**Hand-over note: stock-handling robot for technical colleges**

I visited the training workshop of a technical college that buys for a group of schools. They want a gantry pick-and-place robot that stores turned blanks and brings them to a hand-loading hatch. We expect to build 12 a year.

**The work**
- Aluminium blanks, 52 mm across, 30 mm high, with a 22 mm through bore. They weigh 135 g and are often oily.
- At least 450 blanks in one layer, all within reach.
- Other workpieces with the same bore, up to 1 kg.
- 1 m/s along both horizontal axes and 0.3 m/s vertically, six hours a day.
- A carried blank must pass over exercise fixtures 250 mm tall standing on the storage surface.
- Return to a taught position within ±0.3 mm.

**The place**
- Dry indoor workshop. Floor space 3.8 × 1.5 m without supply leads; highest point in any position 1.8 m.
- No more than 400 kg empty, because they move machines with a pallet truck.
- 230 V, 800 W for the drives, and air at 6 bar. The control cabinet stands apart.
- The college has a fence with interlocked doors. The hatch, at one short end, opens through it and needs its own protection and an emergency stop.
- A power or air failure must not release the workpiece or let an axis fall.

**The people**
- The college has a saw, drill, lathe and three-axis mill. Instructors want to make simple wearing parts themselves and reach the adjustments with ordinary keys.

**Money**
- Works cost of €20,000 each, without cabinet and controls. They compared us with a jointed-arm cell and found that too expensive.

**Design reasoning**

## From 450 blanks to the strokes

I store the blanks at 72 mm pitch across and 70 mm along, so a person's fingertips fit between them. Six trays of 7 × 12 pockets make 14 × 36 = 504 places. The outermost centres lie 936 mm and 2,450 mm apart. Strokes of 970 and 2,490 mm leave 17 and 20 mm beyond them at each end.

The vertical stroke is 307 mm: down to the trays, and up far enough to clear the fixtures.

The estimated moving masses are 28 kg on X (along the frame), 12.3 kg on Y (along the bridge) and 7.5 kg on Z with a 1 kg load. I plan ramps of 5 m/s² horizontally and 3 m/s² vertically. Six hours a day means that rated force, not peak, must cover them.

## A bridge over a still field

| Question | Chosen | Dropped, and why |
|---|---|---|
| What moves? | Bridge over fixed trays | Moving bed: 2,520 + 2,450 = 4,970 mm long, against 3,800 allowed. Jointed arm beside the field: about 1,630 mm reach, over the cost aim |
| Base | Welded 40 × 40 × 4 tube | 20 mm steel plate of 1.2 × 2.86 m: 539 kg alone |
| X drive | One central motor and a cross shaft | Two motors: another servo and drive to pay for |
| Bridge | Two beams 150 mm apart, column between | One beam: its open-topped section would take the column's swing in torsion |
| Lift | Ball screw, 10 mm lead | Direct belt on the same pulley: 74 N × 0.0199 m = 1.5 Nm to hold, above the 0.64 Nm motor |

All four horizontal beams share one 40 × 40 aluminium section. Each holds a guide rail, and the three driven ones return the belt through their own cavity. A machine uses 8 m, so one die serves 96 m a year.

The column has its own section and uses only 7 m a year. Its open front lets the stationary nut carrier work inside it. That second die is the first cost to question.

## Keeping both ends of the bridge together

The motor drives a 15 mm cross shaft near its middle. At the 445 N peak, each half carries 4.4 Nm over 523 mm and winds up by 0.12 mm at the belt. With the carriage at one end, the shaft lets the two sides differ by about 0.1 mm. A motor at one end would put 0.24 mm of wind-up on the far side alone, even with an even load.

Each X profile is pushed against the edges of seven pads. All fourteen pads are milled in one clamping after welding, so welding distortion does not reach the rails.

## What each axis needs and has

| Axis | Needed on the ramp | Rated force | Other limits |
|---|---|---|---|
| X | 28 × 5 + 20 friction = 160 N | 1.27 Nm × 5 × 0.92 / 0.0199 m = 290 N | 445 N peak gives 8.9 Nm; couplings take 12.5 Nm. With the carriage at one end, about 6.1 Nm rests on one hub's keyless clamp on the cross shaft; its grip is still to be worked out |
| Y | 12.3 × 5 + 20 = 82 N | 0.64 × 5 × 0.94 / 0.0199 = 150 N | Same peak and coupling |
| Z | 7.5 × (9.8 + 3) = 96 N | 0.64 × 2π × 0.85 / 0.01 = 340 N | Paired angular-contact bearings take thrust both ways |
| Jaws | 1 × (9.8 + 3) = 13 N of friction | 3 × 95 × 0.1 = 28 N | Oily bore assumed |

The 25-tooth pulleys move 125 mm a turn. At 1 m/s they turn at 480 rpm, and the motors at 2,400 rpm behind 5:1 gearboxes. The gearboxes must be bought for at least 8.9 Nm peak.

If each belt run is tensioned to 450 N, the two 6901 bearings of a drive shaft carry about 450 N each, against roughly 2.9 kN dynamic capacity.

A beam has a second moment of area of about 50,000 mm⁴. Half the carriage's weight, 60 N at mid-span, bends it 60 × 1,144³ / (48 × 70,000 × 50,000) = 0.5 mm. The sag is vertical and repeats, so taught heights absorb it.

## Gripping from inside

Three fingers spread in the bore. They centre the blank, leave its outside unmarked and need no room between neighbours. The tips enter 10 mm, with their shoulders 15 mm above the bore's rim.

A double-solenoid valve keeps its position without power, and its non-return inlet traps the gripping air if the supply fails; how long the seals keep it in is to be tested. Spring-applied brakes hold all three axes.

## Materials for twelve machines

| Pieces | Material and process | What this asks of the shape |
|---|---|---|
| Frame | S235 tube, sawn, drilled, welded, painted | Square cuts; precision only at the pads and the trays' pin seats |
| Axis beams, column | 6063-T6 extrusion, sawn and tapped | Constant section |
| Carriages, saddle, head plate, nut carrier | 6061-T6, milled | Flat blocks with few set-ups |
| Drive shafts, idler axles | C45, turned | Plain diameters |
| Fingers | 42CrMo4 bought pre-hardened, milled | One flat profile |
| Solid and perforated panels | DC01, laser-cut or punched, powder coated | Flat sheet |
| Hatch plates | 6061-T6, water-jet cut, powder coated | Flat plate |
| Trays | 10 mm phenolic laminate, routed | Shallow pockets |
| Hoods, guards, cable supports | PA12, printed from powder | Screw posts and cable seats built in |

Printing avoids moulds that twelve sets a year cannot repay. The college can make shafts, fingers and milled blocks itself; the fingers' steel comes hardened, so none need go out for it. Motors, gearboxes, guides, ball screw, belts, pulleys, bearings, couplings, absorbers, gripper, valve and sensors are bought.

## Cables that follow three axes

One energy chain follows the bridge at 75 mm radius, a second follows the carriage at 70 mm, and a free loop of at least 50 mm radius reaches the column. The motor cable allows 38 mm. Distributor boards on the bridge and the carriage gather the moving sensors' leads into one trunk, which keeps the chains narrow. Clamps and ties take the pull off the plugs.

## Building and reaching it

1. Weld the frame, mill its pads, paint it and fit the panels.
2. Build the belt axes on the bench. Set the left one on its pads, fit the central drive, slide the right one onto its coupling, then clamp both down.
3. Lower in the trays, then fit the bridge and the Y carriage.
4. Lower the complete column through the saddle and pin its nut carrier to the upright.
5. Fit boxes, chains, cables and the hatch protection.

Behind each idler's end cap, two M4 screws tension the belt. Holes in the bridge plates let a key reach the X belt clamps. The trays lift out when empty.

## Check against the request

- **Stock:** met, 504 places, all within reach.
- **Payload:** met on the planned ramps; the grip in an emergency stop is to be tested. A Z stop must stay below about 18 m/s² with 1 kg, or the grip slips; the drive's 1,000 N peak could exceed that. So the Z drive is set to stop on a 6 m/s² ramp, which ends in 0.05 s, before the relay cuts the torque and closes the brake at 0.1 s. The cabinet's 24 V is buffered, so that this stop also runs if power fails.
- **Speed:** met by the drives, but safe end impacts are missed; they are to be tested with larger absorbers. Y puts 9.7 J into a 10 J absorber. X puts in 8.8 J each if shared evenly, but about 11.4 J on one side if the carriage stands at that end and the shaft shares nothing. Both axes need absorbers rated well above 11.4 J; thread and stroke are to be worked out.
- **Fixtures:** met. At the top, a held blank passes 293 mm above the trays, or 285 mm where the limit switch trips.
- **Position ±0.3 mm:** to be tested.
- **Space:** met, about 3.37 × 1.34 m and 1.57 m high with the column raised.
- **Mass:** met by estimate, 334 kg; to be weighed.
- **Supply:** met on the planned ramps. With all axes moving at once they need 160 + 82 + 29 = 271 W of mechanical power. The drives take 230 V and the gripper 6 bar.
- **Hatch:** a light curtain and an emergency stop are fitted; the protection is to be tested, with reflections from the plates beside the beams. Before that, the curtain's distance from the moving parts must be checked against the full stopping time, to ISO 13855. Left open at the top and bottom, the space between the two wings would let a hand in past the curtain. So a plate from wing to wing closes each, the upper one cut out closely round the air unit's bowls and the leads. Over the 1,139 mm between the wings, 1.5 mm steel sheet would sag by 43 mm; these plates of 5 mm aluminium sag by 4. The open rails elsewhere depend on the fence. The right end guard passes 25.5 mm above the toe clamps; ISO 13854 asks 25 for a finger, and a guard 5 mm deeper would leave only 20.5.
- **Power or air failure:** workpiece retention is to be tested. Holding the loaded column takes 74 N × 0.01 m / 2π = 0.12 Nm at the Z motor. With a brake bought for well above that, the axis requirement is met while the Z belt is whole, and missed if it breaks. The Z brake acts through that belt, so the column must be propped before anyone works below it. A second spring-applied brake, on the ball screw itself, must hold it without the belt; its torque, its seat on the screw's end and the height it costs are to be worked out.
- **College repair:** met for the turned and milled wearing parts and the belt adjustments. Fingers of C45 would have to go out for hardening, so they are milled from 42CrMo4 bought at about 300 HB; its wear is to be tested.
- **€20,000:** not costed; bought parts, both dies and working hours must be priced before release. The shared beam section, single X motor and printed covers serve it.

## Still to do

The model that follows has neither the screw brake nor the larger absorbers yet; 1, 2 and 4 hold up its release.

1. Add the screw brake and try Z stops with 1 kg, with and without mains.
2. Select absorbers and fit carriages, saddle and stops to them.
3. Make trial fingers.
4. Price the bought parts, both dies and the working hours.

design.py (build123d, millimetres) builds the pieces and their assembly, and ends with product, the parts list, where each made piece names the folder of its shop programs. Its other words: bodies: what moves as one, the first standing still; joins: how the copies of a body hold; joints: a tree, each at 0 in the pose drawn; stops: copies that meet at the end of a range; couples: gears, screws, belts and cables; cables: drawn only; order: each copy with the way it comes from, and how far; show: about six seconds of the product at work; yearly: how many are made in a year; spec: the ratings, loads, sizes and flows of such a product; drives: what moves each axis; tools: tool points with their payload; unit: two parts of one bought reducer or screw. Part 1 of 4:

FILE: design.py
"""Three-axis gantry pick-and-place robot over a field of round parts."""

import math

from build123d import *


UP, DOWN, RIGHT, LEFT, BACK, FRONT = (0, 0, 1), (0, 0, -1), (1, 0, 0), (-1, 0, 0), (0, 1, 0), (0, -1, 0)
BOTH = (-1, 1)
PITCH = {2.5: 0.45, 3: 0.5, 4: 0.7, 5: 0.8, 6: 1, 10: 1, 12: 1.75}  # M10 is the fine thread
CLEAR = {2.5: 2.9, 3: 3.4, 4: 4.5, 5: 5.5, 6: 6.6}
CAP_HEAD = {2.5: (4.5, 2), 3: (5.5, 2.5), 4: (7, 3), 5: (8.5, 4), 6: (10, 5)}  # ISO 4762: head, key
PILOT_HOLE = 2.3  # for 2.9 thread-forming screws
LEAD_IN, PIN_DEPTH = 0.5, 9
TIGHT, SEAT_TIGHT = 0.02, 0.01  # interference of dowels, and of bearings' outer rings
SLIP = 0.03  # play of the seats that go over a pair of dowels


def row(count, pitch, middle=0):
    return [middle + (k - (count - 1) / 2) * pitch for k in range(count)]


def ring(circle, z, first=45, count=4):
    turns = [math.radians(first + k * 360 / count) for k in range(count)]
    return [(circle / 2 * math.cos(a), circle / 2 * math.sin(a), z) for a in turns]


# Frame
TUBE, TUBE_WALL, TUBE_R = 40, 4, 6
FRAME_W, FRAME_H, BAY = 1200, 800, 940
FRAME_L = 3 * BAY + TUBE
SIDE_X = (FRAME_W - TUBE) / 2
POST_YS = row(4, BAY, FRAME_L / 2)
BAY_YS = row(3, BAY, FRAME_L / 2)
BEAM_L, CROSS_L, SIDE_RAIL_L = 2900, FRAME_W - 2 * TUBE, BAY - TUBE
POST_Z, FOOT_PLATE_T, FOOT_THREAD, FOOT_NUT = 45, 12, 12, (18, 6)
POST_L = FRAME_H - TUBE - POST_Z
CROSS_Z, MID_Z, END_RAIL_Z = 740, 535, 275
LOW_Z = 205
BEARER_H, BEARER_WALL, BEARER_L, BEARER_XS = 60, 4, FRAME_L - TUBE, row(3, 484)
DECK_Z = LOW_Z + TUBE / 2 + BEARER_H
GUSSET_T, GUSSET_TIP = 4, 6
SIDE_GUSSET, NEAR_GUSSET, FAR_GUSSET = (115, 70), (80, 64), (82, 100)
PAD_W, PAD_L, PAD_T, PAD_YS = 80, 30, 5, row(7, 460, 1445)
PAD_RIB = (4, 2)  # width and height of the edge that an X axis lies against
POST_LUG, POST_LUG_Z = (20, 70), 555
HANGER_W, HANGER_H, HANGER_T, HANGER_X, HANGER_Z = 100, 128, 6, 45, 690
VENT = 4  # lets the air out of a tube that is welded shut

# Cables, hoses and energy chains
MOTOR_CABLE, TRUNK, HOSE, JAW_HOSE, BOND, LEAD, SLEEVE, CONDUIT = 9.7, 6, 5, 4, 4, 2.5, 11, 13
PLUG_WAY, SQUEEZE = 16, 0.3  # a motor cable's M12 plug passes; a clamp presses a jacket in
CHAIN_H, CHAIN_WALL, CHAIN_FLOOR, LINK_L, LINK_SCREWS, LINK_AT = 21, 3, 2.5, 40, row(2, 20), 70  # a fixed end link lies LINK_AT from its anchor
X_CHAIN_W, X_CHAIN_R, Y_CHAIN_W, Y_CHAIN_R = 41, 75, 31, 70
X_LANES = [(-14, 0), (-5.5, 0), (5, 0), (13, -2.8), (14.5, 2.4)]  # across and up: trunk, Y motor, Z motor, hose, bonding lead
X_ANCHOR_WAYS = [(-15.5, TRUNK), (-7, MOTOR_CABLE), (3.5, MOTOR_CABLE), (11.5, HOSE), (16.5, BOND)]
Y_LANES = [(-8, TRUNK), (-2, HOSE), (6, MOTOR_CABLE)]

# Panels, guards and cable ways
SHEET = 1.5
PANEL_SCREW_ZS, PANEL_SCREW_IN = row(3, 215, 430), 10
PANEL_L, PANEL_LOW, PANEL_TOP, MESH_TOP = BAY - 4, 195, 757, 655
MESH_PITCH, MESH_HOLE, MESH_COUNT, MESH_Z = 20, 14, (44, 21), 420
STRIP_L, STRIP_H, STRIP_T, STRIP_SCREWS = SIDE_RAIL_L - 4, 15, 6, row(3, 400)
END_PANEL_PITCH, END_PANEL_H, END_PANEL_SCREW = 224, 500, 104
END_PANEL_Z = (CROSS_Z + END_RAIL_Z) / 2
SEAM_XS, SEAM_Z, SEAM_WASHER = row(2, END_PANEL_PITCH), 440, (20, 1.5)
RIB_Y, RIBS = 2533, {"Lower panel rib": (370, 286), "Upper panel rib": (656, 198)}  # height of the middle, length
WING_BAR, WING_X, WING_L, WING_H, WING_Z = 15, 577, 300, 480, 475
WING_BOLTS, PANE_SCREWS, PANE_T = row(4, 100), row(2, 400), 3
HATCH_T, HATCH_GAP, HATCH_SCREWS, HATCH_LEADS = 5, 4, row(2, 200), (563, -64)  # plates between the wings; the leads pass the upper one here, on both sides
STOP_BOX, STOP_BOX_Z, STOP_BOX_SCREWS, STOP_BOX_GRIP = (65, 48), 155, row(2, 50), 6
DUCT_W, DUCT_H, DUCT_ROOM, DUCT_FROM, DUCT_TO = 36, 14, 12, -510, 390  # its legs stand on the tube's rounded corners
DUCT_SCREW_XS, DUCT_SCREW_Y = row(3, 380, (DUCT_FROM + DUCT_TO) / 2), 6
DUCT_WAYS = [(8.5, 4.9, MOTOR_CABLE), (18.4, 4.9, MOTOR_CABLE), (32, 3.1, TRUNK), (31, 9, BOND),
             (5.1, 10.4, LEAD), (13.5, 10.4, LEAD), (21.9, 10.4, LEAD), (34.8, 9, LEAD)]  # y, height, cable
TROUGH_L, TROUGH_W, TROUGH_Z, TROUGH_DROP, TROUGH_LIP = 1390, 58, 785, 21, 9
TROUGH_YS, TROUGH_SCREWS, TROUGH_SCREW_Z = row(2, TROUGH_L + 2, 1500), row(4, 420), 771
X_CHAIN_X, X_ANCHOR_X, X_ANCHOR_Y, X_ANCHOR_SCREWS, ANCHOR_L = -634.5, -629, 1160, row(2, 45), 20
X_TROUGH_HOLES = [(X_ANCHOR_X + x, X_ANCHOR_Y) for x in X_ANCHOR_SCREWS] + [(X_CHAIN_X, X_ANCHOR_Y + LINK_AT + y) for y in LINK_SCREWS]
TROUGH_LANES, TROUGH_TIE_Y, LANE_Z = (-621.5, -640, -630, -615.5, -610.5), 920, TROUGH_Z + 5.9
AIR_UNIT_X, AIR_UNIT_SCREWS = -538, row(2, 18)
BASE_BOX, BASE_BOX_T, BASE_BOX_X, BASE_FLANGE, BASE_BOX_SCREWS, BASE_SCREW_Z = (160, 83, 60), 3, 468, 34, row(2, 130), -22
BASE_LIP, BASE_HOOK, BASE_LID_SCREW_Z = 20, 8, 50
SOCKET_XS, SOCKET_Z, SOCKET_HOLE, EARTH_X, LUG_T = row(4, 32), 24, 20.4, 53, 1.6
ENTRY, ENTRY_Y, ENTRY_WAYS = (16, 34), -41, [(0, 22, MOTOR_CABLE), (-3, 8, LEAD), (3, 8, LEAD)]

# Stock of parts
PART_D, PART_H, PART_BORE, PART_DISH = 52, 30, 22, 2
POCKETS, POCKET_PITCH, POCKET_D, POCKET_DEPTH, POCKET_LEAD = (7, 12), (72, 70), PART_D + 1, 5, 1
TRAY_W, TRAY_L, TRAY_T = POCKETS[0] * POCKET_PITCH[0], POCKETS[1] * POCKET_PITCH[1], 10
TRAY_YS, TRAY_PINS, TRAY_HOLE, TRAY_SLOT = row(3, TRAY_L, FRAME_L / 2), row(2, 700), 6.2, 3
TRAY_SPOTS = [(BEARER_XS[2] - TRAY_W / 2, y, TRAY_T) for y in TRAY_PINS]
TRAY_PIN, TRAY_PIN_SHANK = (6, 1.5, 7), (5, 7)  # diameter, land and cone; diameter and length
GRIP_HOLE, GRIP_HOLES = 36, [(x, y, TRAY_T) for x in row(2, POCKET_PITCH[0]) for y in row(2, 8 * POCKET_PITCH[1])]  # for two fingers each
APRON_L, APRON_T, APRON_Y, APRON_PITCH, APRON_HOLE, APRON_COUNT = 160, 2, 89, 22, 8, (43, 7)
APRON_SCREWS = row(2, 110)
PICKED_POCKET, EMPTY_POCKET = (108, 2025), (-252, 1325)

TOOL_X, TOOL_Y = 88, 2020
X_STROKE, Y_STROKE, Z_DOWN, Z_UP = 2490, 970, 41, 266  # until a shock absorber or buffer touches; a limit switch trips just before

# Profile rail, size 15: M4 at 60 pitch, block holes 26 x 26
RAIL_W, RAIL_H, RAIL_PITCH, RAIL_GRIP = 15, 12.5, 60, 7.2
BLOCK_W, BLOCK_L, BLOCK_H, BLOCK_HOLES = 34, 57, 24, row(2, 26)
SHORT_BLOCK_L, RAIL_LIP = 40, (2.5, 1.5)  # a belt axis's rail is pushed against a lip of this width and height
X_GUIDE, Y_GUIDE, REAR_GUIDE, Z_GUIDE = (2690, 45), (1130, 19), (1106, 19), (440, 7)  # length, holes

# HTD 5M belts, 15 wide, on pulleys of 25 teeth
TEETH, TOOTH_PITCH, BELT_W, TOOTH_H, BELT_BACK = 25, 5, 15, 2, 1.7
PITCH_R = TEETH * TOOTH_PITCH / 2 / math.pi
PULLEY_R, GROOVE_R, GROOVE_DEPTH, TIP_R = 19.32, 1.6, 2.16, 0.43
PULLEY_FACE, FLANGE_D, FLANGE_T, IDLER_BORE = BELT_W + 2, 41.5, 1, 23
KEYS = {10: (3, 1.8, 1.4), 12: (4, 2.5, 1.8), 14: (5, 3, 2.3), 15: (5, 3, 2.3)}  # DIN 6885: width, depth in shaft, depth in hub
KEY_L, END_KEY_L, END_KEY_Z = 14, 10, 30

# Belt axis: y along it, toward the drive; z from the profile's underside
PROFILE, CHANNEL_W, WEB_TOP = 40, 35.6, 17
CAVITY_W, CAVITY_LOW, CAVITY_TOP = 19, 2.5, 10  # the belt's way back
SLOT_LOW, SLOT_TOP, SLOT_DEPTH = 11.5, 15, 3
PORTS = [(x, 5) for x in row(2, 30)]
CAP_SCREWS = [(x, 45) for x in row(2, 30)]
X_PROFILE_L, X_PROFILE_Y, RAIL_X, Y_PROFILE_L = 2830, 1463, 572, 1180
DRIVE_L, IDLER_L, HOUSING_H, CAP_T = 59, 54, 50, 6
WINDOW_W, WINDOW_H, WINDOW_R = 23, 45, 5.5
AXLE_Z, DRIVE_AT, IDLER_AT, TAKE_UP = HOUSING_H / 2, 32, 28, 6
BELL_SCREWS = [(DRIVE_AT + y, AXLE_Z + z) for y in row(2, 45) for z in row(2, 26)]  # they pass the belt with 2.3 to spare
SHAFT_D, JOURNAL_D, AXLE_D, SHAFT_OUT = 14, 12, 11.99, 36
CIRCLIP_GROOVE = (25.2, 1.3)  # DIN 472 for a bore of 24
DRIVE_BEARING, IDLER_BEARING, FOOT_BEARING = (12, 24, 6, 15.8), (12, 28, 8, 17.1), (10, 22, 6, 13.8)  # 6901, 6001 and 7001, 6900
BLOCK_TOP = WEB_TOP + BLOCK_H
BELT_WAY = (18, 5)  # groove under a carriage: width, depth
CLAMP_L, CLAMP_W, CLAMP_T, CLAMP_LAND = 30, 32, 7, BELT_W + 1
CLAMP_GAPS, CLAMP_GAP = row(7, TOOTH_PITCH), (3, 2.2)  # width, depth
CLAMP_SCREWS = [(x, y) for x in row(2, 25) for y in row(2, 18)]
TOE_AT, TOE_OUT, TOE_L, TOE_H, TOE_GRIP, TOE_HEEL = 31.5, 40, 30, 14.5, 7, (3, PAD_RIB[1] + 0.5)
TOE_XS = (PROFILE / 2 - SLOT_DEPTH + 0.5 - TOE_AT, PROFILE / 2 + 0.2 - TOE_AT, TOE_OUT - TOE_AT)  # nose, side, heel
STOP_W, STOP_T, STOP_TOP, STOP_FOOT, STOP_SCREWS, STOP_PIN = 44, 12, 58, (28, 24, 13), (-5, -19), 4
STOP_SOLE = (RAIL_W - 1, RAIL_LIP[1] + 0.5)  # it clears the rail's lip
SHOCK_D, SHOCK_L, SHOCK_OUT, SHOCK_STROKE, SHOCK_NUT = 10, 48, 25, 8, (12, 4)  # pushed home, it leaves SHOCK_OUT between carriage and stop
X_SHOCK_Z, Y_SHOCK_Z, SHOCK_REACH = 12, 9, SHOCK_OUT + SHOCK_STROKE
BUFFER_D, BUFFER_L = 10, 6
SENSOR, SENSOR_SCREWS, SENSOR_Y, SENSOR_Z = (28, 16, 10), row(2, 10), 3.5, 49.5
FLAG, FLAG_OUT, FLAG_SCREWS, FLAG_Z = (39, 14, 2), 23, (-4.5, -11.5), SENSOR_Z - BLOCK_TOP

# Bridge
X_BASE, BRIDGE_Z, BEAM_GAP = FRAME_H + PAD_T, 875, 150
CARRIAGE_L, CARRIAGE_W, X_BLOCKS = 184, 38, row(2, 120)
PLATE_T, PLATE_IN, PLATE_OUT, PLATE_FRONT, PLATE_BACK = 10, 102, 18, 116, 180
CARRIAGE_T = BRIDGE_Z - PLATE_T - X_BASE - BLOCK_TOP
PLATE_SCREWS, PLATE_PINS, SIDE_SCREWS, SIDE_SCREW_Z = row(2, 44), row(2, 112), row(2, 30), 9
PIN_SLOT = 2  # a bridge plate's rear dowel sits in a slot, so that it only squares the plate
PLATE_TOES = [(x, s * (BEAM_GAP / 2 + out * TOE_AT), s * out) for s in BOTH for x, out in ((0, 1), (0, -1), (-80, 1))]
X_STOPS = row(2, X_STROKE + CARRIAGE_L + 2 * SHOCK_REACH, FRAME_L / 2 - X_PROFILE_Y)
Y_TROUGH, Y_TROUGH_L, Y_TROUGH_Y = (40, 20, 2), 1170, 136
Y_TROUGH_SCREWS, Y_ANCHOR_SCREWS = row(2, 18), row(2, 29)
X_CHAIN_Z, Y_CHAIN_Z = TROUGH_Z + CHAIN_H / 2 + 2 * X_CHAIN_R, BRIDGE_Z + Y_TROUGH[2] + CHAIN_H / 2 + 2 * Y_CHAIN_R
X_LINK_Y, Y_LINK_X = 205, 50  # the moving end links
CHAIN_FOOT_Y, CHAIN_HOOD_SCREWS, CHAIN_HOOD_GRIP, BOND_X = 169, (11, -3), 7, -40
LID, LID_T, BOX_DEPTH, BOX_Z, WALL = (72, 46), 3, 24, 844, 2.5
BOX_NECK = TOE_OUT - CARRIAGE_W / 2 + 25  # ISO 13854: a finger's room between the box and the toe clamps
BOARD, BOARD_T, BOARD_SCREWS, LAMP_XS, LAMP_Y = (56, 32), 1.6, row(2, 47), row(3, 10, -1), -12
GROMMET_HOLE = 8

# Servo motors, 60 flange, and planetary gearboxes, size 60
MOTOR, MOTOR_PILOT, MOTOR_CIRCLE, MOTOR_FLANGE, MOTOR_SHAFT = 60, 50, 70, 7, 30
X_MOTOR_L, Y_MOTOR_L, Z_MOTOR_L = 150, 125, 125
GEAR_L, GEAR_PILOT, GEAR_CIRCLE, GEAR_SHAFT = 77, 40, 52, 35
X_RATIO, Y_RATIO = 5, 5
COUPLING_D, COUPLING_HUB, COUPLING_GAP, COUPLING_SCREW = 30, 11, 13, 11.5  # jaw coupling, size 14
BELL_D, BELL_BORE, BELL_HOLE, BELL_FLOOR, BELL_SPIGOT, PILOT_DEPTH = 64, 34, 17, 3, (23.95, 1), 4
BELL_L = SHAFT_OUT - PROFILE / 2 + COUPLING_GAP + GEAR_SHAFT
BELL_KEY_WAY = (COUPLING_SCREW, BELL_D / 2, SHAFT_OUT - PROFILE / 2 - COUPLING_HUB / 2)

# Central X drive
DRIVE_Y, DRIVE_Z = X_PROFILE_Y + X_PROFILE_L / 2 + DRIVE_AT, X_BASE + AXLE_Z
STAGE_X, X_STAGE = -12, 150
CROSS_SHAFT_D, CROSS_SHAFT_L = 15, 2 * (RAIL_X - SHAFT_OUT - COUPLING_GAP)
BRACKET_X, BRACKET_T, BRACKET_FOOT, BRACKET_HALF, BRACKET_LOW = 10, 5, 85, 35, 50
BRACKET_REACH = DRIVE_Y - FRAME_L - HANGER_T
BRACKET_BOLTS = [(x, z) for x in (28, 72) for z in (-35, 22)]
FLANGE_BOLTS, FLANGE_GRIP, GUARD_SCREWS, GUARD_DEPTH, STAGE_SLOT = row(2, 53), 6.5, (55, 100), 35, 3
GEAR_SLOT, BRACKET_GAP = 4, 24  # the gap between the two feet keeps the bend away from the nearest slot

# Y carriage and Z column: x and y from the ball screw's axis
SADDLE_L, SADDLE_W, SADDLE_T = 120, 188, 16
SADDLE_Z = BRIDGE_Z + BLOCK_TOP
SADDLE_TOP = SADDLE_Z + SADDLE_T
Y_STOPS = row(2, Y_STROKE + SADDLE_L + 2 * SHOCK_REACH)
FRONT_BLOCKS, REAR_BLOCKS = row(2, 102), row(2, 76)
SADDLE_WINDOWS = [(76, -25, 52, 6.5), (39, -28.5, -18, 3.2)]  # for the column and for its cover: width, front, back, corner
UPRIGHT_W, UPRIGHT_T, UPRIGHT_H, UPRIGHT_Y = 72, 16, 126, -36
UPRIGHT_SCREWS, UPRIGHT_PINS = row(3, 14), row(2, 56)
WING_SCREWS, WING_PINS = [(x, z) for x in row(2, 45) for z in (20, 100)], list(zip(row(2, 45), (33, 87)))
HOOD_SCREWS, VALVE_SCREWS = [(x, 116) for x in row(2, 60)], [(x, 52) for x in row(2, 22)]
Z_SENSOR_ZS = (43, 78)
HOOD_W, HOOD_FRONT, HOOD_BACK, HOOD_H, POD_X, POD_Z, POD_DEPTH = 100, -63, 12, 129, -10, 24, 18
ARM_FOOT, ARM_SCREWS = 16, [(x, 68) for x in row(2, 14, 10)]
LOOP_IN, LOOP_TILT, LOOP_OUT, LOOP_Y, LOOP_DROP = (100, 123, 136), 30, 119, -1, 38
LOOP_WAYS, LOOP_CLAMP, LOOP_CLAMP_SCREWS = list(zip(row(2, 14), (MOTOR_CABLE, CONDUIT))), (46, 16, 9), row(2, 36)
STAY_W, STAY_T, STAY_Y, STAY_SCREW_Z = 12, 3, -13, -44
COLUMN_W, COLUMN_FRONT, COLUMN_BACK, COLUMN_WALL, COLUMN_Z, COLUMN_L = 64, -20, 49, 3, 660, 580
Z_RAIL_Y, Z_RAIL_AT = 42, 222
COLUMN_PORTS = [(x, y) for x in row(2, 52) for y in (24, 43)]
COLUMN_PINS = [(x, 45.5) for x in row(2, 34)]
HOSE_WAYS = [(x, 33.5) for x in row(2, 48)]
CAM, CAM_Y, CAM_ZS, CAM_SCREWS = (14, 24, 3), -13, (45, 398), row(2, 11)
FACE_Y, COVER_W, COVER_WAY, COVER_T, COVER_SCREWS = -24, 32, 34, 3, row(2, 18)
CARRIER_W, CARRIER_L, CARRIER_FRONT, Z_BLOCKS = 56, 176, -19, (30, 90)
CARRIER_Z = COLUMN_Z + BUFFER_L + Z_UP
SCREW_D, SCREW_END_D, SCREW_LEAD, NUT_D, NUT_L, NUT_FLANGE, NUT_CIRCLE = 16, 10, 10, 28, 47, (48, 40, 10), 38  # DIN 69051
Z_BUFFER_X, Z_STAGE, Z_BELT = 19, 87.5, 39
HEAD_Z, HEAD_T, HEAD_SHOULDER, HEAD_FLOOR, MOTOR_SINK = COLUMN_Z + COLUMN_L, 20, 4.1, 3.5, 14
PAIR_TOP = HEAD_SHOULDER + 2 * IDLER_BEARING[2]  # proud of the plate, so that the retainer grips the outer rings
STANDOFF_L = HEAD_Z - Z_DOWN - BUFFER_L - NUT_FLANGE[2] - CARRIER_L - CARRIER_Z
HEAD_PLAN = [(-50, FACE_Y), (130, FACE_Y), (130, 16), (54, 122), (-50, 122)]
HEAD_HOOD_HS, HEAD_HOOD_SCREWS, MOTOR_WAY = (32, 47), [(-42, -16), (-42, 114), (44, -16)], (45, Z_STAGE)
HEAD_VENTS = [(81, 13, 10), (29, 11, 6)]  # x, z, diameter
LOOP_SCREW_X, RETAINER, RETAINER_CIRCLE = 104, (43, 23, 4), 36
FOOT_T, SCREW_FLOAT = 20, 1
STEM_D, STEM_L, TOOL_FACE, TOOL_CIRCLE, STEM_END, STEM_TAPER = 28, 220, 40, 31.5, 16, 14
GRIPPER_D, GRIPPER_H, JAW_W, JAW_PROUD, JAW_SCREWS, JAW_ANGLES = 52, 42, 6, 4, (16.5, 21.5), (15, 135, 255)
GRIPPER_Z = COLUMN_Z - FOOT_T - STEM_L
FITTING_X, STEM_TIE_ZS = GRIPPER_D / 2 + 5, (487, 540)
FINGER_L, FINGER_BASE, FINGER_TIP, FINGER_IN, FINGER_OUT, FINGER_END = 34, 4, 25, 5.5, 13, 24.5
TIP_Z = GRIPPER_Z - GRIPPER_H - JAW_PROUD - FINGER_L
GRIP_DEPTH = 10  # a part is set down before the lower limit switch trips, and the fingers' shoulders stay clear of it even on the buffer
HELD_Z = TIP_Z + GRIP_DEPTH + PART_DISH - PART_H


# Features. A spot lies on a face, and way points out of that face.

def at(spot, way=UP, across=None):
    return Location(Plane(spot, x_dir=across or (BACK if way[0] else RIGHT), z_dir=way))


def studs(spots, way, d, length):
    with Locations(*[at(p, way) for p in spots]):
        Cylinder(d / 2, length, align=(Align.CENTER, Align.CENTER, Align.MIN))


def holes(spots, way, d, depth):
    with Locations(*[at(p, way) for p in spots]):
        Cylinder(d / 2, depth, align=(Align.CENTER, Align.CENTER, Align.MAX), mode=Mode.SUBTRACT)


def tapped(spots, way, size, depth):
    """A blind thread, drilled three and a half pitches deeper."""
    holes(spots, way, size, depth)
    holes(spots, way, size - PITCH[size], depth + 3.5 * PITCH[size])


def counterbored(spots, way, size, depth, sink):
    holes(spots, way, CLEAR[size], depth)
    holes(spots, way, CAP_HEAD[size][0] + 1, sink)


def lead_in(spots, way, d, size=LEAD_IN):
    with Locations(*[at(p, way) for p in spots]):
        Cone(d / 2, d / 2 + size, size, align=(Align.CENTER, Align.CENTER, Align.MAX), mode=Mode.SUBTRACT)


def seats(spots, way, d, depth):
    holes(spots, way, d, depth)
    lead_in(spots, way, d, LEAD_IN if d > 8 else 0.3)


def block(xs, ys, zs, mode=Mode.ADD):
    with Locations((min(xs), min(ys), min(zs))):
        Box(*(max(v) - min(v) for v in (xs, ys, zs)), align=Align.MIN, mode=mode)


def slab(plane, w, h, r, depth, mode=Mode.ADD):
    with BuildSketch(plane) as outline:
        RectangleRounded(w, h, r)
    extrude(outline.sketch, depth, dir=plane.z_dir, mode=mode)


def prism(plane, corners, depth, r=0, mode=Mode.ADD):
    with BuildSketch(plane) as outline:
        Polygon(*corners, align=None)
        if r:
            fillet(outline.vertices(), r)
    extrude(outline.sketch, depth, dir=plane.z_dir, mode=mode)


def slots(plane, spots, between, width, depth, turn=0, mode=Mode.SUBTRACT):
    with BuildSketch(plane) as outline:
        with Locations(*spots):
            SlotCenterToCenter(between, width, rotation=turn)
    extrude(outline.sketch, depth, dir=plane.z_dir, mode=mode)


def turned(profile, mode=Mode.ADD):
    """A half section of (radius, z) corners, revolved about z."""
    with BuildSketch(Plane.XZ) as half:
        Polygon(*profile, align=None)
    revolve(half.sketch, Axis.Z, mode=mode)


def tube(plane, length, w=TUBE, h=TUBE, wall=TUBE_WALL, r=TUBE_R):
    with BuildSketch(plane) as section:
        RectangleRounded(w, h, r)
        RectangleRounded(w - 2 * wall, h - 2 * wall, r - wall, mode=Mode.SUBTRACT)
    extrude(section.sketch, length / 2, both=True)


def keyseat(d, z, length=KEY_L, mode=Mode.SUBTRACT):
    """The seat of a parallel key on the +x side of a shaft; added, the key itself."""
    width, depth, _ = KEYS[d]
    slots(Plane.YZ.offset(d / 2 - depth), [(0, z)], length - width, width, width, 90, mode)


def countersunk(spots, way, depth):
    """For ISO 10642 M3."""
    holes(spots, way, CLEAR[3], depth)
    lead_in(spots, way, CLEAR[3], (6.72 - CLEAR[3]) / 2)


def keyway(d, zs):
    width, _, depth = KEYS[d]
    block((0, d / 2 + depth), row(2, width), zs, Mode.SUBTRACT)


def hexagon(z, across, height, mode=Mode.ADD):
    with BuildSketch(Plane.XY.offset(z)) as outline:
        RegularPolygon(across / 2, 6, major_radius=False)
    extrude(outline.sketch, height, mode=mode)


def mirrored(half):
    return half + [(-x, y) for x, y in reversed(half)]


def lid_screws(size, z):
    return [(x, y, z) for x in row(2, size[0] - 9) for y in row(2, size[1] - 9)]


# Frame

def make_right_beam():
    with BuildPart() as beam:
        tube(Plane.XZ, BEAM_L)
    return beam.part


def make_left_beam():
    with BuildPart() as beam:
        tube(Plane.XZ, BEAM_L)
        holes([(-TUBE / 2, y + s - BEAM_L / 2, TROUGH_SCREW_Z - FRAME_H + TUBE / 2) for y in TROUGH_YS for s in TROUGH_SCREWS], LEFT, 4, TUBE_WALL)
    return beam.part


def make_post():
    with BuildPart() as post:
        tube(Plane.XY, POST_L)
        holes([(TUBE / 2, s * PANEL_SCREW_IN, z - POST_Z - POST_L / 2) for s in BOTH for z in PANEL_SCREW_ZS], RIGHT, 4, TUBE_WALL)
    return post.part


def make_front_post():
    with BuildPart() as post:
        add(make_post())
        holes([(WING_X - SIDE_X, -TUBE / 2, WING_Z + z - POST_Z - POST_L / 2) for z in WING_BOLTS], FRONT, 4, TUBE)  # both walls: it serves either side
    return post.part


def make_side_rail():
    with BuildPart() as rail:
        tube(Plane.XZ, SIDE_RAIL_L)
        holes([(0, 0, -TUBE / 2)], DOWN, VENT, TUBE_WALL)
    return rail.part


def make_low_cross_member():
    with BuildPart() as member:
        tube(Plane.YZ, CROSS_L)
        holes([(0, 0, -TUBE / 2)], DOWN, VENT, TUBE_WALL)
    return member.part


def make_near_cross_member():
    with BuildPart() as member:
        tube(Plane.YZ, CROSS_L)
        holes([(x, DUCT_SCREW_Y, TUBE / 2) for x in DUCT_SCREW_XS], UP, 3, TUBE_WALL)
        holes([(AIR_UNIT_X + x, -TUBE / 2, 0) for x in AIR_UNIT_SCREWS], FRONT, 3, TUBE_WALL)
        holes([(BASE_BOX_X + x, -TUBE / 2, TUBE / 2 + BASE_SCREW_Z) for x in BASE_BOX_SCREWS], FRONT, 5, TUBE_WALL)
        holes([(BASE_BOX_X, -TUBE / 2, TUBE / 2 + BASE_SCREW_Z)], FRONT, 6, TUBE_WALL)
        holes([(BASE_BOX_X + EARTH_X, 0, TUBE / 2)], UP, 4, TUBE_WALL)
    return member.part


def make_far_cross_member():
    with BuildPart() as member:
        tube(Plane.YZ, CROSS_L)
        holes([(x + s * END_PANEL_SCREW, TUBE / 2, 0) for x in row(5, END_PANEL_PITCH) for s in BOTH], BACK, 4, TUBE_WALL)
    return member.part


def make_tray_bearer():
    with BuildPart() as bearer:
        tube(Plane.XZ, BEARER_L, h=BEARER_H, wall=BEARER_WALL)
        seats([(0, y + s - BEARER_L / 2, BEARER_H / 2) for y in TRAY_YS for s in TRAY_PINS], UP, TRAY_PIN_SHANK[0] - TIGHT, BEARER_WALL)
        holes([(0, APRON_Y + y - BEARER_L / 2, BEARER_H / 2) for y in APRON_SCREWS], UP, 4, BEARER_WALL)
    return bearer.part


def make_side_gusset():
    along, down = SIDE_GUSSET
    with BuildPart() as gusset:
        with BuildSketch():
            with BuildLine():
                Polyline((GUSSET_TIP, -down), (0, -down), (0, 0), (along, 0), (along, -GUSSET_TIP))
                RadiusArc((GUSSET_TIP, -down), (along, -GUSSET_TIP), 130)
            make_face()
        extrude(amount=GUSSET_T, dir=UP)
    return gusset.part


def make_near_gusset():
    along, down = NEAR_GUSSET
    with BuildPart() as gusset:
        prism(Plane.XY, [(0, 0), (0, -down), (20, -down), (along, -GUSSET_TIP), (along, 0)], GUSSET_T)
    return gusset.part


def make_far_gusset():
    along, down = FAR_GUSSET
    with BuildPart() as gusset:
        prism(Plane.XY, [(0, 0), (0, -down), (GUSSET_TIP, -down), (along, -GUSSET_TIP), (along, 0)], GUSSET_T)
        prism(Plane.XY, [(10, -10), (10, -56), (47, -10)], GUSSET_T, 5, Mode.SUBTRACT)
    return gusset.part


def make_foot_plate():
    with BuildPart() as plate:
        slab(Plane.XY, TUBE, TUBE, TUBE_R, FOOT_PLATE_T)
        Hole(FOOT_THREAD / 2)
    return plate.part


def make_rail_pad():
    """Drawn for the right side. Seat and edge of all fourteen are milled in one clamping of the welded frame."""
    width, height = PAD_RIB
    with BuildPart() as pad:
        slab(Plane.XY, PAD_W, PAD_L, 2, PAD_T)
        block((-PROFILE / 2 - width, -PROFILE / 2), row(2, PAD_L), (PAD_T, PAD_T + height))
        holes([(s * TOE_AT, 0, PAD_T) for s in BOTH], UP, 5, PAD_T)
    return pad.part


def make_post_lug():
    out, high = POST_LUG
    with BuildPart() as lug:
        prism(Plane.XY, [(0, -high / 2), (out, -high / 5), (out, high / 5), (0, high / 2)], GUSSET_T)
    return lug.part


def make_hanger():
    with BuildPart() as hanger:
        slab(Plane.XY, HANGER_W, HANGER_H, 12, HANGER_T)
        holes([(BRACKET_X + x - HANGER_X, DRIVE_Z - X_STAGE + z - HANGER_Z, HANGER_T) for x, z in BRACKET_BOLTS], UP, CLEAR[5], HANGER_T)
    return hanger.part


# Panels, guards and cable ways

END_PANEL_SCREWS = [(s * END_PANEL_SCREW, z - END_PANEL_Z, 0) for s in BOTH for z in (END_RAIL_Z, CROSS_Z)]
SIDE_PANEL_SCREWS = [(s * (BAY / 2 - PANEL_SCREW_IN), z - PANEL_LOW, SHEET) for s in BOTH for z in PANEL_SCREW_ZS]
MESH_STRIP_SCREWS = [(x, MESH_TOP - PANEL_LOW - STRIP_H / 2, SHEET) for x in STRIP_SCREWS]
APRON_SPOTS = [(x, y, APRON_T) for x in BEARER_XS for y in APRON_SCREWS]
PANE_SPOTS = [(x, z, PANE_T) for x in row(2, WING_L - WING_BAR) for z in PANE_SCREWS]


def make_end_panel():
    with BuildPart() as panel:
        slab(Plane.XY, END_PANEL_PITCH - 3, END_PANEL_H, 2, SHEET)
        holes(END_PANEL_SCREWS + [(x, SEAM_Z - END_PANEL_Z, 0) for x in SEAM_XS], DOWN, CLEAR[4], SHEET)
    return panel.part


def make_middle_panel():
    with BuildPart() as panel:
        add(make_end_panel())
        slab(Plane((HANGER_X, HANGER_Z - END_PANEL_Z + 20, 0)), HANGER_W + 6, HANGER_H + 46, 14, SHEET, Mode.SUBTRACT)
    return panel.part


def make_side_panel():
    with BuildPart() as panel:
        slab(Plane((0, (PANEL_TOP - PANEL_LOW) / 2, 0)), PANEL_L, PANEL_TOP - PANEL_LOW, 2, SHEET)
        holes(SIDE_PANEL_SCREWS, UP, CLEAR[4], SHEET)
    return panel.part


def rib_screws(length):
    return row(2, length - 2 * STRIP_H)


def make_right_panel():
    with BuildPart() as panel:
        add(make_side_panel())
        holes([(RIB_Y - BAY_YS[2], z - PANEL_LOW + s, SHEET) for z, length in RIBS.values() for s in rib_screws(length)], UP, CLEAR[4], SHEET)
    return panel.part


def make_panel_rib(name):
    _, length = RIBS[name]
    with BuildPart() as rib:
        Box(STRIP_H, length, STRIP_T)
        holes([(0, y, STRIP_T / 2) for y in rib_screws(length)], UP, 4, STRIP_T)
    return rib.part


def make_mesh_panel():
    height = MESH_TOP - PANEL_LOW
    openings = [Wire.make_rect(MESH_HOLE, MESH_HOLE, Plane((x, y, 0)))
                for x in row(MESH_COUNT[0], MESH_PITCH) for y in row(MESH_COUNT[1], MESH_PITCH, MESH_Z - PANEL_LOW)]
    openings += [Wire.make_circle(CLEAR[4] / 2, Plane((x, y, 0))) for x, y, _ in SIDE_PANEL_SCREWS + MESH_STRIP_SCREWS]
    with BuildPart() as panel:
        extrude(Face(Wire.make_rect(PANEL_L, height, Plane((0, height / 2, 0))), openings), SHEET, dir=UP, clean=False)
    return panel.part


def make_mesh_strip():
    with BuildPart() as strip:
        Box(STRIP_L, STRIP_H, STRIP_T)
        holes([(x, 0, STRIP_T / 2) for x in STRIP_SCREWS], UP, 4, STRIP_T)
    return strip.part


def make_apron():
    openings = [Wire.make_circle(APRON_HOLE / 2, Plane((x, y, 0))) for x in row(APRON_COUNT[0], APRON_PITCH) for y in row(APRON_COUNT[1], APRON_PITCH)]
    openings += [Wire.make_circle(CLEAR[4] / 2, Plane((x, y, 0))) for x, y, _ in APRON_SPOTS]
    with BuildPart() as apron:
        extrude(Face(Wire.make_rect(2 * TRAY_W, APRON_L), openings), APRON_T, dir=UP, clean=False)
    return apron.part


def make_tray():
    with BuildPart() as tray:
        slab(Plane.XY, TRAY_W - 4, TRAY_L - 1, 3, TRAY_T)
        with BuildSketch(Plane.XY.offset(TRAY_T)):
            with GridLocations(*POCKET_PITCH, *POCKETS):
                Circle(POCKET_D / 2)
        extrude(amount=-POCKET_DEPTH, mode=Mode.SUBTRACT)
        lead_in([(x, y, TRAY_T) for x in row(POCKETS[0], POCKET_PITCH[0]) for y in row(POCKETS[1], POCKET_PITCH[1])], UP, POCKET_D, POCKET_LEAD)
        holes(TRAY_SPOTS[:1], UP, TRAY_HOLE, TRAY_T)
        holes(GRIP_HOLES, UP, GRIP_HOLE, TRAY_T)
        slots(Plane.XY, [TRAY_SPOTS[1][:2]], TRAY_SLOT, TRAY_HOLE, TRAY_T, 90)
    return tray.part


def tray_pin_profile():
    """From the cone's tip to the shank's end. Its shoulder stands on the bearer."""
    (d, land, cone), (seat, length) = TRAY_PIN, TRAY_PIN_SHANK
    r = (seat + TIGHT) / 2
    return [(0.75, land + cone), (d / 2, land), (d / 2, 0), (r, 0), (r, LEAD_IN - length), (r - LEAD_IN, -length)]


def make_tray_pin():
    profile = tray_pin_profile()
    with BuildPart() as pin:
        turned([(0, profile[0][1]), *profile, (0, profile[-1][1])])
    return pin.part


def make_wing_stile():
    with BuildPart() as stile:
        Box(WING_BAR, WING_BAR, WING_H)
        holes([(0, -WING_BAR / 2, z) for z in WING_BOLTS], FRONT, CLEAR[4], WING_BAR)
        holes([(0, -WING_BAR / 2, STOP_BOX_Z + z) for z in STOP_BOX_SCREWS], FRONT, 4, WING_BAR)
        holes([(WING_BAR / 2, 0, z) for z in PANE_SCREWS], RIGHT, 4, WING_BAR)
    return stile.part


def make_wing_rail():
    with BuildPart() as rail:
        Box(WING_BAR, WING_L - 2 * WING_BAR, WING_BAR)
        holes([(0, y, WING_BAR / 2) for y in HATCH_SCREWS], UP, 4, WING_BAR)
    return rail.part


def make_wing_pane():
    with BuildPart() as pane:
        slab(Plane.XY, WING_L - 1, WING_H - 10, 3, PANE_T)
        holes(PANE_SPOTS, UP, 5, PANE_T)
    return pane.part


HATCH_SPOTS = [(s * WING_X, y) for s in BOTH for y in HATCH_SCREWS]


def make_hatch_floor():
    """The origin is midway between the wings. The gap at the back clears the bearers' plugs."""
    with BuildPart() as plate:
        slab(Plane((0, -HATCH_GAP / 2, 0)), 2 * WING_X + WING_BAR, WING_L - HATCH_GAP, 3, HATCH_T)
        holes([(x, y, HATCH_T) for x, y in HATCH_SPOTS], UP, CLEAR[4], HATCH_T)
    return plate.part


def make_hatch_roof():
    back, (x, y) = WING_L / 2, HATCH_LEADS
    with BuildPart() as plate:
        add(make_hatch_floor())
        block(row(2, 36, AIR_UNIT_X), (back - 18, back), (0, HATCH_T), Mode.SUBTRACT)  # round the air unit's bowls
        slots(Plane.XY, [(s * x, back + y) for s in BOTH], 4, 8, HATCH_T)
    return plate.part


def make_duct():
    with BuildPart() as duct:
        block((DUCT_FROM, DUCT_TO), row(2, DUCT_W), (0, DUCT_H))
        block((DUCT_FROM, DUCT_TO), row(2, DUCT_W - 2 * SHEET), (SHEET, DUCT_H), Mode.SUBTRACT)
        holes([(x, -DUCT_SCREW_Y, 0) for x in DUCT_SCREW_XS], DOWN, CLEAR[3], SHEET)
    return duct.part


def make_x_trough():
    """A Z of sheet: flange down the beam, floor, outer lip. The origin is on the beam's face, level with the floor's top."""
    t, w = SHEET, TROUGH_W
    with BuildPart() as trough:
        with BuildSketch(Plane.XZ) as section:
            Polygon((0, -TROUGH_DROP), (0, 0), (t - w, 0), (t - w, TROUGH_LIP), (-w, TROUGH_LIP), (-w, -t), (-t, -t), (-t, -TROUGH_DROP), align=None)
            for corner, r in (((0, 0), 2 * t), ((-w, -t), 2 * t), ((-t, -t), t), ((t - w, 0), t)):
                fillet(section.vertices().sort_by_distance(corner)[0], r)
        extrude(amount=TROUGH_L / 2, both=True)
        holes([(-t, y, TROUGH_SCREW_Z - TROUGH_Z) for y in TROUGH_SCREWS], LEFT, CLEAR[4], t)
        holes([(x + FRAME_W / 2, y - TROUGH_YS[0], 0) for x, y in X_TROUGH_HOLES], UP, CLEAR[3], t)
    return trough.part


def cable_anchor(width, height, ways, screws):
    """Laid over the cables, it presses them on the trough's floor."""
    with BuildPart() as anchor:
        slab(Plane.XY, width, ANCHOR_L, 2, height)
        for x, d in ways:
            block(row(2, d + 1, x), row(2, ANCHOR_L), (0, d - SQUEEZE), Mode.SUBTRACT)
        holes([(x, 0, 0) for x in screws], DOWN, PILOT_HOLE, 10)
    return anchor.part


def make_x_anchor():
    return cable_anchor(52, 22, X_ANCHOR_WAYS, X_ANCHOR_SCREWS)


def make_y_trough():
    w, h, t = Y_TROUGH
    with BuildPart() as trough:
        block(row(2, Y_TROUGH_L), row(2, w), (0, h))
        block(row(2, Y_TROUGH_L), row(2, w - 2 * t), (t, h), Mode.SUBTRACT)
        holes([(s * RAIL_X, y, t) for s in BOTH for y in Y_TROUGH_SCREWS], UP, CLEAR[4], t)
        holes([(0, y, t) for y in Y_ANCHOR_SCREWS] + [(LINK_AT + x, 0, t) for x in LINK_SCREWS], UP, CLEAR[3], t)
    return trough.part


def make_y_anchor():
    return cable_anchor(35.5, 18, Y_LANES, Y_ANCHOR_SCREWS)


BASE_LID_SPOTS = [(x, -BASE_BOX[1] - SHEET, BASE_LID_SCREW_Z) for x in BASE_BOX_SCREWS]


def make_base_box():
    """A Z of sheet: flange, floor and socket wall. The origin is on the cross member's upper front edge."""
    (w, out, h), t = BASE_BOX, BASE_BOX_T
    with BuildPart() as box:
        with BuildSketch(Plane.YZ) as section:
            Polygon((0, -BASE_FLANGE), (0, 0), (t - out, 0), (t - out, h - SHEET), (-out, h - SHEET), (-out, -t), (-t, -t), (-t, -BASE_FLANGE), align=None)
            for corner, r in (((0, 0), 2 * t), ((-out, -t), 2 * t), ((-t, -t), t), ((t - out, 0), t)):
                fillet(section.vertices().sort_by_distance(corner)[0], r)
        extrude(amount=w / 2, both=True)
        holes([(x, -t, BASE_SCREW_Z) for x in BASE_BOX_SCREWS], FRONT, CLEAR[5], t)
        holes([(0, -t, BASE_SCREW_Z)], FRONT, CLEAR[6], t)
        holes([(x, -out, SOCKET_Z) for x in SOCKET_XS], FRONT, SOCKET_HOLE, t)
        holes([(x, -out, z) for x, _, z in BASE_LID_SPOTS], FRONT, 4, t)
    return box.part


def base_lid_walls():
    """The middle of each bend's beginning, its way out, its length and how far the wall hangs from the top: left, right, front, back."""
    w, out, h = BASE_BOX
    front, back, top = 2 * BASE_BOX_T - out, TUBE - SHEET, h + SHEET
    return [((s * (w / 2 - 2 * SHEET), (front + back) / 2, top), (s, 0, 0), back - front, top) for s in BOTH] + [
        ((0, SHEET - out, top), FRONT, w - 4 * SHEET, BASE_LIP), ((0, back, top), BACK, w - 4 * SHEET, top + BASE_HOOK)]


BASE_LID_NOTCHES = [(POST_YS[0] + 1, DUCT_W + 3, DUCT_H), (ENTRY_Y, *ENTRY)]  # left and right: y, width, height


def make_base_lid():
    (w, out, h), t = BASE_BOX, SHEET
    with BuildPart() as lid:
        block(row(2, w - 4 * t), (t - out, TUBE - t), (h, h + t))
        for edge, way, length, drop in base_lid_walls():
            with BuildSketch(Plane(edge, x_dir=way, z_dir=Vector(way).cross(Vector(UP)))) as wall:
                Polygon((-t, 0), (-t, -t), (t, -t), (t, -drop), (2 * t, -drop), (2 * t, 0), align=None)
                for corner, r in (((2 * t, 0), 2 * t), ((t, -t), t)):
                    fillet(wall.vertices().sort_by_distance(corner)[0], r)
            extrude(amount=length / 2, both=True)
        for s, (y, width, height) in zip(BOTH, BASE_LID_NOTCHES):
            block((s * w / 2, s * (w / 2 - t)), row(2, width, y), (0, height), Mode.SUBTRACT)
        holes(BASE_LID_SPOTS, FRONT, CLEAR[4], t)
    return lid.part


# Belt axes

def profile_outline():
    side, inner, rail, (lip, rise) = PROFILE / 2, CHANNEL_W / 2, RAIL_W / 2, RAIL_LIP
    walls = mirrored([(inner - 3, WEB_TOP), (inner, WEB_TOP + 3), (inner, PROFILE), (side - 0.5, PROFILE), (side, PROFILE - 0.5), (side, SLOT_TOP),
                      (side - SLOT_DEPTH, SLOT_TOP), (side - SLOT_DEPTH, SLOT_LOW), (side, SLOT_LOW), (side, 0.5), (side - 0.5, 0)])
    return (walls + [(rail, WEB_TOP), (rail, WEB_TOP + rise), (rail + lip, WEB_TOP + rise), (rail + lip, WEB_TOP)])[::-1]


def axis_profile(length, guide, stops):
    with BuildPart() as profile:
        with BuildSketch(Plane.XZ):
            Polygon(*profile_outline(), align=None)
            with Locations((0, (CAVITY_LOW + CAVITY_TOP) / 2)):
                Rectangle(CAVITY_W, CAVITY_TOP - CAVITY_LOW, mode=Mode.SUBTRACT)
            with Locations(*PORTS):
                Circle((4 - PITCH[4]) / 2, mode=Mode.SUBTRACT)
        extrude(amount=length / 2, both=True)
        web = WEB_TOP - CAVITY_TOP
        holes([(0, y, WEB_TOP) for y in row(guide[1], RAIL_PITCH, sum(stops) / 2)], UP, 4, web)
        holes([(0, face + s * y, WEB_TOP) for s, face in zip(BOTH, stops) for y in STOP_SCREWS], UP, 5, web)
        holes(stop_pins(stops), UP, 5, web)
        for s in BOTH:
            holes([(x, s * length / 2, z) for x, z in PORTS], (0, s, 0), 4, 14)
    return profile.part


def stop_pins(stops):
    return [(0, face + s * STOP_PIN, WEB_TOP) for s, face in zip(BOTH, stops)]


def make_x_profile():
    return axis_profile(X_PROFILE_L, X_GUIDE, X_STOPS)


def make_y_profile():
    return axis_profile(Y_PROFILE_L, Y_GUIDE, Y_STOPS)


def housing_blank(length):
    block(row(2, PROFILE), (0, length), (0, HOUSING_H))
    slab(Plane(at((0, 0, AXLE_Z), BACK)), WINDOW_W, WINDOW_H, WINDOW_R, length, Mode.SUBTRACT)
    holes([(x, length, z) for x, z in PORTS], BACK, 4.8, length)
    tapped([(x, length, z) for x, z in CAP_SCREWS], BACK, 3, 7.5)


def make_drive_housing():
    _, outside, width, _ = DRIVE_BEARING
    with BuildPart() as housing:
        housing_blank(DRIVE_L)
        for s in BOTH:
            seats([(s * PROFILE / 2, DRIVE_AT, AXLE_Z)], (s, 0, 0), outside - SEAT_TIGHT, PROFILE / 2)
            holes([(s * (WINDOW_W / 2 + width), DRIVE_AT, AXLE_Z)], (-s, 0, 0), *CIRCLIP_GROOVE)
        holes([(PROFILE / 2, y, z) for y, z in BELL_SCREWS], RIGHT, CLEAR[4], PROFILE)
    return housing.part


def make_idler_housing():
    with BuildPart() as housing:
        housing_blank(IDLER_L)
        slots(Plane.YZ.offset(-PROFILE / 2), [(IDLER_AT, AXLE_Z)], TAKE_UP, JOURNAL_D + 0.1, PROFILE)
        holes([(x, IDLER_L, AXLE_Z) for x, _ in PORTS], BACK, CLEAR[4], IDLER_L - IDLER_AT)
    return housing.part


def make_end_cap():
    with BuildPart() as cap:
        slab(Plane(at((0, 0, AXLE_Z), BACK)), PROFILE, HOUSING_H, 2, CAP_T)
        holes([(x, 0, z) for x, low in PORTS for z in (low, AXLE_Z)], FRONT, 7.4, 4.3)  # room for screw heads
        countersunk([(x, CAP_T, z) for x, z in CAP_SCREWS], BACK, CAP_T)
    return cap.part


def drive_shaft_profile():
    journal, seat, inner, end = JOURNAL_D / 2 + 0.005, SHAFT_D / 2 - 0.01, WINDOW_W / 2, WINDOW_W / 2 + DRIVE_BEARING[2] + 1
    return [(journal - LEAD_IN, SHAFT_OUT), (journal, SHAFT_OUT - LEAD_IN), (journal, inner), (seat, inner),
            (seat, -inner), (journal, -inner), (journal, LEAD_IN - end), (journal - LEAD_IN, -end)]


def make_drive_shaft():
    profile = drive_shaft_profile()
    with BuildPart() as shaft:
        turned([(0, SHAFT_OUT), *profile, (0, profile[-1][1])])
        keyseat(SHAFT_D, 0)
        keyseat(JOURNAL_D, END_KEY_Z, END_KEY_L)
    return shaft.part


def make_idler_axle():
    with BuildPart() as axle:
        Cylinder(AXLE_D / 2, PROFILE)
        chamfer(axle.edges().filter_by(GeomType.CIRCLE), LEAD_IN)
        holes([(JOURNAL_D / 2, 0, x) for x, _ in PORTS], RIGHT, 4, JOURNAL_D)
    return axle.part


SPACER = (16.5, 12.2, WINDOW_W / 2 - IDLER_BEARING[2] - 0.1)  # outside, bore, length


def make_idler_spacer():
    with BuildPart() as spacer:
        studs([(0, 0, 0)], UP, SPACER[0], SPACER[2])
        Hole(SPACER[1] / 2)
    return spacer.part


def make_toe_clamp():
    """Its nose lies in the profile's side slot, and its heel on the seat. The origin is under the screw."""
    (nose, side, heel), (land, relief) = TOE_XS, TOE_HEEL
    with BuildPart() as clamp:
        prism(Plane.XZ.offset(-TOE_L / 2), [(nose, TOE_H), (nose, SLOT_LOW), (side, SLOT_LOW), (side, relief), (heel - land, relief), (heel - land, 0), (heel, 0), (heel, TOE_H)], TOE_L)
        counterbored([(0, 0, TOE_H)], UP, 5, TOE_H, TOE_H - TOE_GRIP)
    return clamp.part


def make_stop():
    """Its dowel takes the shock absorber's thrust."""
    (width, length, height), (sole, rise) = STOP_FOOT, STOP_SOLE
    with BuildPart() as stop:
        block(row(2, sole), (-length, STOP_T), (WEB_TOP, WEB_TOP + rise))
        block(row(2, width), (-length, 0), (WEB_TOP + rise, WEB_TOP + height))
        block(row(2, width), (0, STOP_T), (WEB_TOP + rise, BLOCK_TOP))
        block(row(2, STOP_W), (0, STOP_T), (BLOCK_TOP, STOP_TOP))
        slots(Plane.XZ, [(0, 44.1)], BELT_W, 5.6, -STOP_T)  # the belt's window
        holes([(0, y, WEB_TOP + height) for y in STOP_SCREWS], UP, CLEAR[5], height)
        seats([(0, STOP_PIN, WEB_TOP)], DOWN, 5 - TIGHT, 11)
        for s in BOTH:
            tapped([(s * STOP_W / 2, SENSOR_Y, SENSOR_Z + z) for z in SENSOR_SCREWS], (s, 0, 0), 3, 5.5)
    return stop.part


FLAG_SPOTS = [(x, 0, FLAG[2]) for x in FLAG_SCREWS]


def make_switch_flag():
    """The origin is level with the carriage's end."""
    length, height, thick = FLAG
    with BuildPart() as flag:
        slab(Plane((FLAG_OUT - length / 2, 0, 0)), length, height, 1, thick)
        holes(FLAG_SPOTS, UP, CLEAR[3], thick)
    return flag.part


def make_belt_clamp():
    land, (width, depth) = CLAMP_T + AXLE_Z + PULLEY_R - BLOCK_TOP, CLAMP_GAP
    with BuildPart() as clamp:
        block(row(2, CLAMP_W), row(2, CLAMP_L), (0, CLAMP_T))
        block(row(2, CLAMP_LAND), row(2, CLAMP_L), (CLAMP_T, land))
        slots(Plane.YZ.offset(-CLAMP_W / 2), [(y, land) for y in CLAMP_GAPS], 2 * depth - width, width, CLAMP_W, 90)
        holes([(x, y, CLAMP_T) for x, y in CLAMP_SCREWS], UP, 4, CLAMP_T)
    return clamp.part


BLOCK_GRIP, CLAMP_GRIP = 11, 10
CLAMPS, SHOCK_DEPTH = row(2, CLAMP_L), SHOCK_L - SHOCK_OUT + 2

def make_x_carriage():
    with BuildPart() as carriage:
        slab(Plane.XY, CARRIAGE_W, CARRIAGE_L, 1, CARRIAGE_T)
        block(row(2, BELT_WAY[0]), row(2, CARRIAGE_L), (0, BELT_WAY[1]), Mode.SUBTRACT)
        counterbored([(x, middle + y, CARRIAGE_T) for middle in X_BLOCKS for x in BLOCK_HOLES for y in BLOCK_HOLES], UP, 4, CARRIAGE_T, CARRIAGE_T - BLOCK_GRIP)
        counterbored([(x, middle + y, CARRIAGE_T) for middle in CLAMPS for x, y in CLAMP_SCREWS], UP, 4, CARRIAGE_T, CARRIAGE_T - CLAMP_GRIP)
        holes([(0, y, CARRIAGE_T) for y in PLATE_SCREWS], UP, 6, CARRIAGE_T)
        seats([(0, y, CARRIAGE_T) for y in PLATE_PINS], UP, 5 - TIGHT, CARRIAGE_T)
        tapped([(CARRIAGE_W / 2, y, SIDE_SCREW_Z) for y in SIDE_SCREWS], RIGHT, 4, 10.5)
        for s in BOTH:
            tapped([(0, s * CARRIAGE_L / 2, X_SHOCK_Z)], (0, s, 0), SHOCK_D, SHOCK_DEPTH)
            tapped([(CARRIAGE_W / 2, s * (CARRIAGE_L / 2 + y), FLAG_Z) for y in FLAG_SCREWS], RIGHT, 3, 7)
    return carriage.part


# Bridge

def make_bridge_plate():
    """Drawn for the right side; turned over, it serves on the left."""
    with BuildPart() as plate:
        prism(Plane.XY, [(PLATE_OUT, -PLATE_FRONT), (PLATE_OUT, PLATE_BACK), (-PLATE_IN, PLATE_BACK), (-PLATE_IN, 55), (-38, 55),
                         (-38, -55), (-PLATE_IN, -55), (-PLATE_IN, -PLATE_FRONT)], PLATE_T, 3)
        holes([(0, y, PLATE_T) for y in PLATE_SCREWS], UP, CLEAR[6], PLATE_T)
        holes([(0, PLATE_PINS[0], PLATE_T)], UP, 5, PLATE_T)
        slots(Plane.XY, [(0, PLATE_PINS[1])], PIN_SLOT, 5, PLATE_T, 90)
        holes([(x, y, PLATE_T) for x, y, _ in PLATE_TOES], UP, 5, PLATE_T)
        holes([(0, Y_TROUGH_Y + y, PLATE_T) for y in Y_TROUGH_SCREWS] + [(x, CHAIN_FOOT_Y, PLATE_T) for x in (*CHAIN_HOOD_SCREWS, BOND_X)], UP, 4, PLATE_T)
        holes([(x, middle + y, PLATE_T) for middle in CLAMPS for x, y in CLAMP_SCREWS], UP, CLEAR[5], PLATE_T)  # a key reaches the belt clamps
    return plate.part


BELL_GRIP = 52


def make_bell():
    spigot, rise = BELL_SPIGOT
    with BuildPart() as bell:
        turned([(BELL_HOLE / 2, -rise), (spigot / 2, -rise), (spigot / 2, 0), (BELL_D / 2, 0), (BELL_D / 2, BELL_L),
                (BELL_BORE / 2, BELL_L), (BELL_BORE / 2, BELL_FLOOR), (BELL_HOLE / 2, BELL_FLOOR)])
        seats([(0, 0, BELL_L)], UP, GEAR_PILOT, PILOT_DEPTH)
        counterbored(ring(GEAR_CIRCLE, 0, 0), DOWN, 5, BELL_L, BELL_L - BELL_GRIP)
        tapped([(y - DRIVE_AT, z - AXLE_Z, 0) for y, z in BELL_SCREWS], DOWN, 4, 12)
        holes([BELL_KEY_WAY], BACK, CLEAR[4], BELL_D / 2)  # in line with the coupling's clamp screw
    return bell.part


def make_chain_hood():
    """Carries the X chain's moving end; it is open below and goes on over the cables. The origin is on the left bridge plate, over the rail."""
    roof, link, end = X_CHAIN_Z + CHAIN_H / 2 - BRIDGE_Z, X_CHAIN_X + RAIL_X, X_LINK_Y + LINK_L / 2
    wedge = [(10, -22), (10, -15), (-PLATE_OUT, 3), (-40, 8), (-85, 8), (-108, -1), (-108, -10), (-92, -22)]
    hollow = [(10, -22), (10, -21), (-PLATE_OUT, -4), (-40, 0), (-85, 0), (-105, -6), (-105, -22)]  # room for the cables to turn
    with BuildPart() as hood:
        prism(Plane(at((0, end, roof), FRONT)), wedge, 160)
        prism(Plane(at((0, end, roof), FRONT)), hollow, 157, mode=Mode.SUBTRACT)
        prism(Plane(at((0, PLATE_BACK, roof), FRONT)), [(-PLATE_OUT, -roof), (10, -roof), *wedge[1:3]], 2 * (PLATE_BACK - CHAIN_FOOT_Y))
        counterbored([(-x, CHAIN_FOOT_Y, roof + 8) for x in CHAIN_HOOD_SCREWS], UP, 4, roof + 8, roof + 8 - CHAIN_HOOD_GRIP)
        holes([(link, X_LINK_Y + y, roof) for y in LINK_SCREWS], DOWN, PILOT_HOLE, 8)
    return hood.part


def make_end_guard():
    """Covers the gap under the bridge's right end. The origin is on the carriage's side, between the screws."""
    with BuildPart() as guard:
        slab(Plane((-25, 4.5, 3)), 130, 29, 4, 37)  # ISO 13854: it leaves a finger's room, 25.5, over the toe clamps
        slab(Plane((-55, 4.5, 3)), 64, 23, 2, 34, Mode.SUBTRACT)
        block((-23, 23), (-7, 7), (0, 3))
        counterbored([(x, 0, 40) for x in SIDE_SCREWS], UP, 4, 40, 32)
    return guard.part


BOX_BOARD_Z, BOX_FLOOR, BOX_GRIP = 9, 4, 7
BOX_ENTRIES = [(y, 17, GROMMET_HOLE) for y in row(2, 18)] + [(0, z, 3.6) for z in (14.5, 20)]
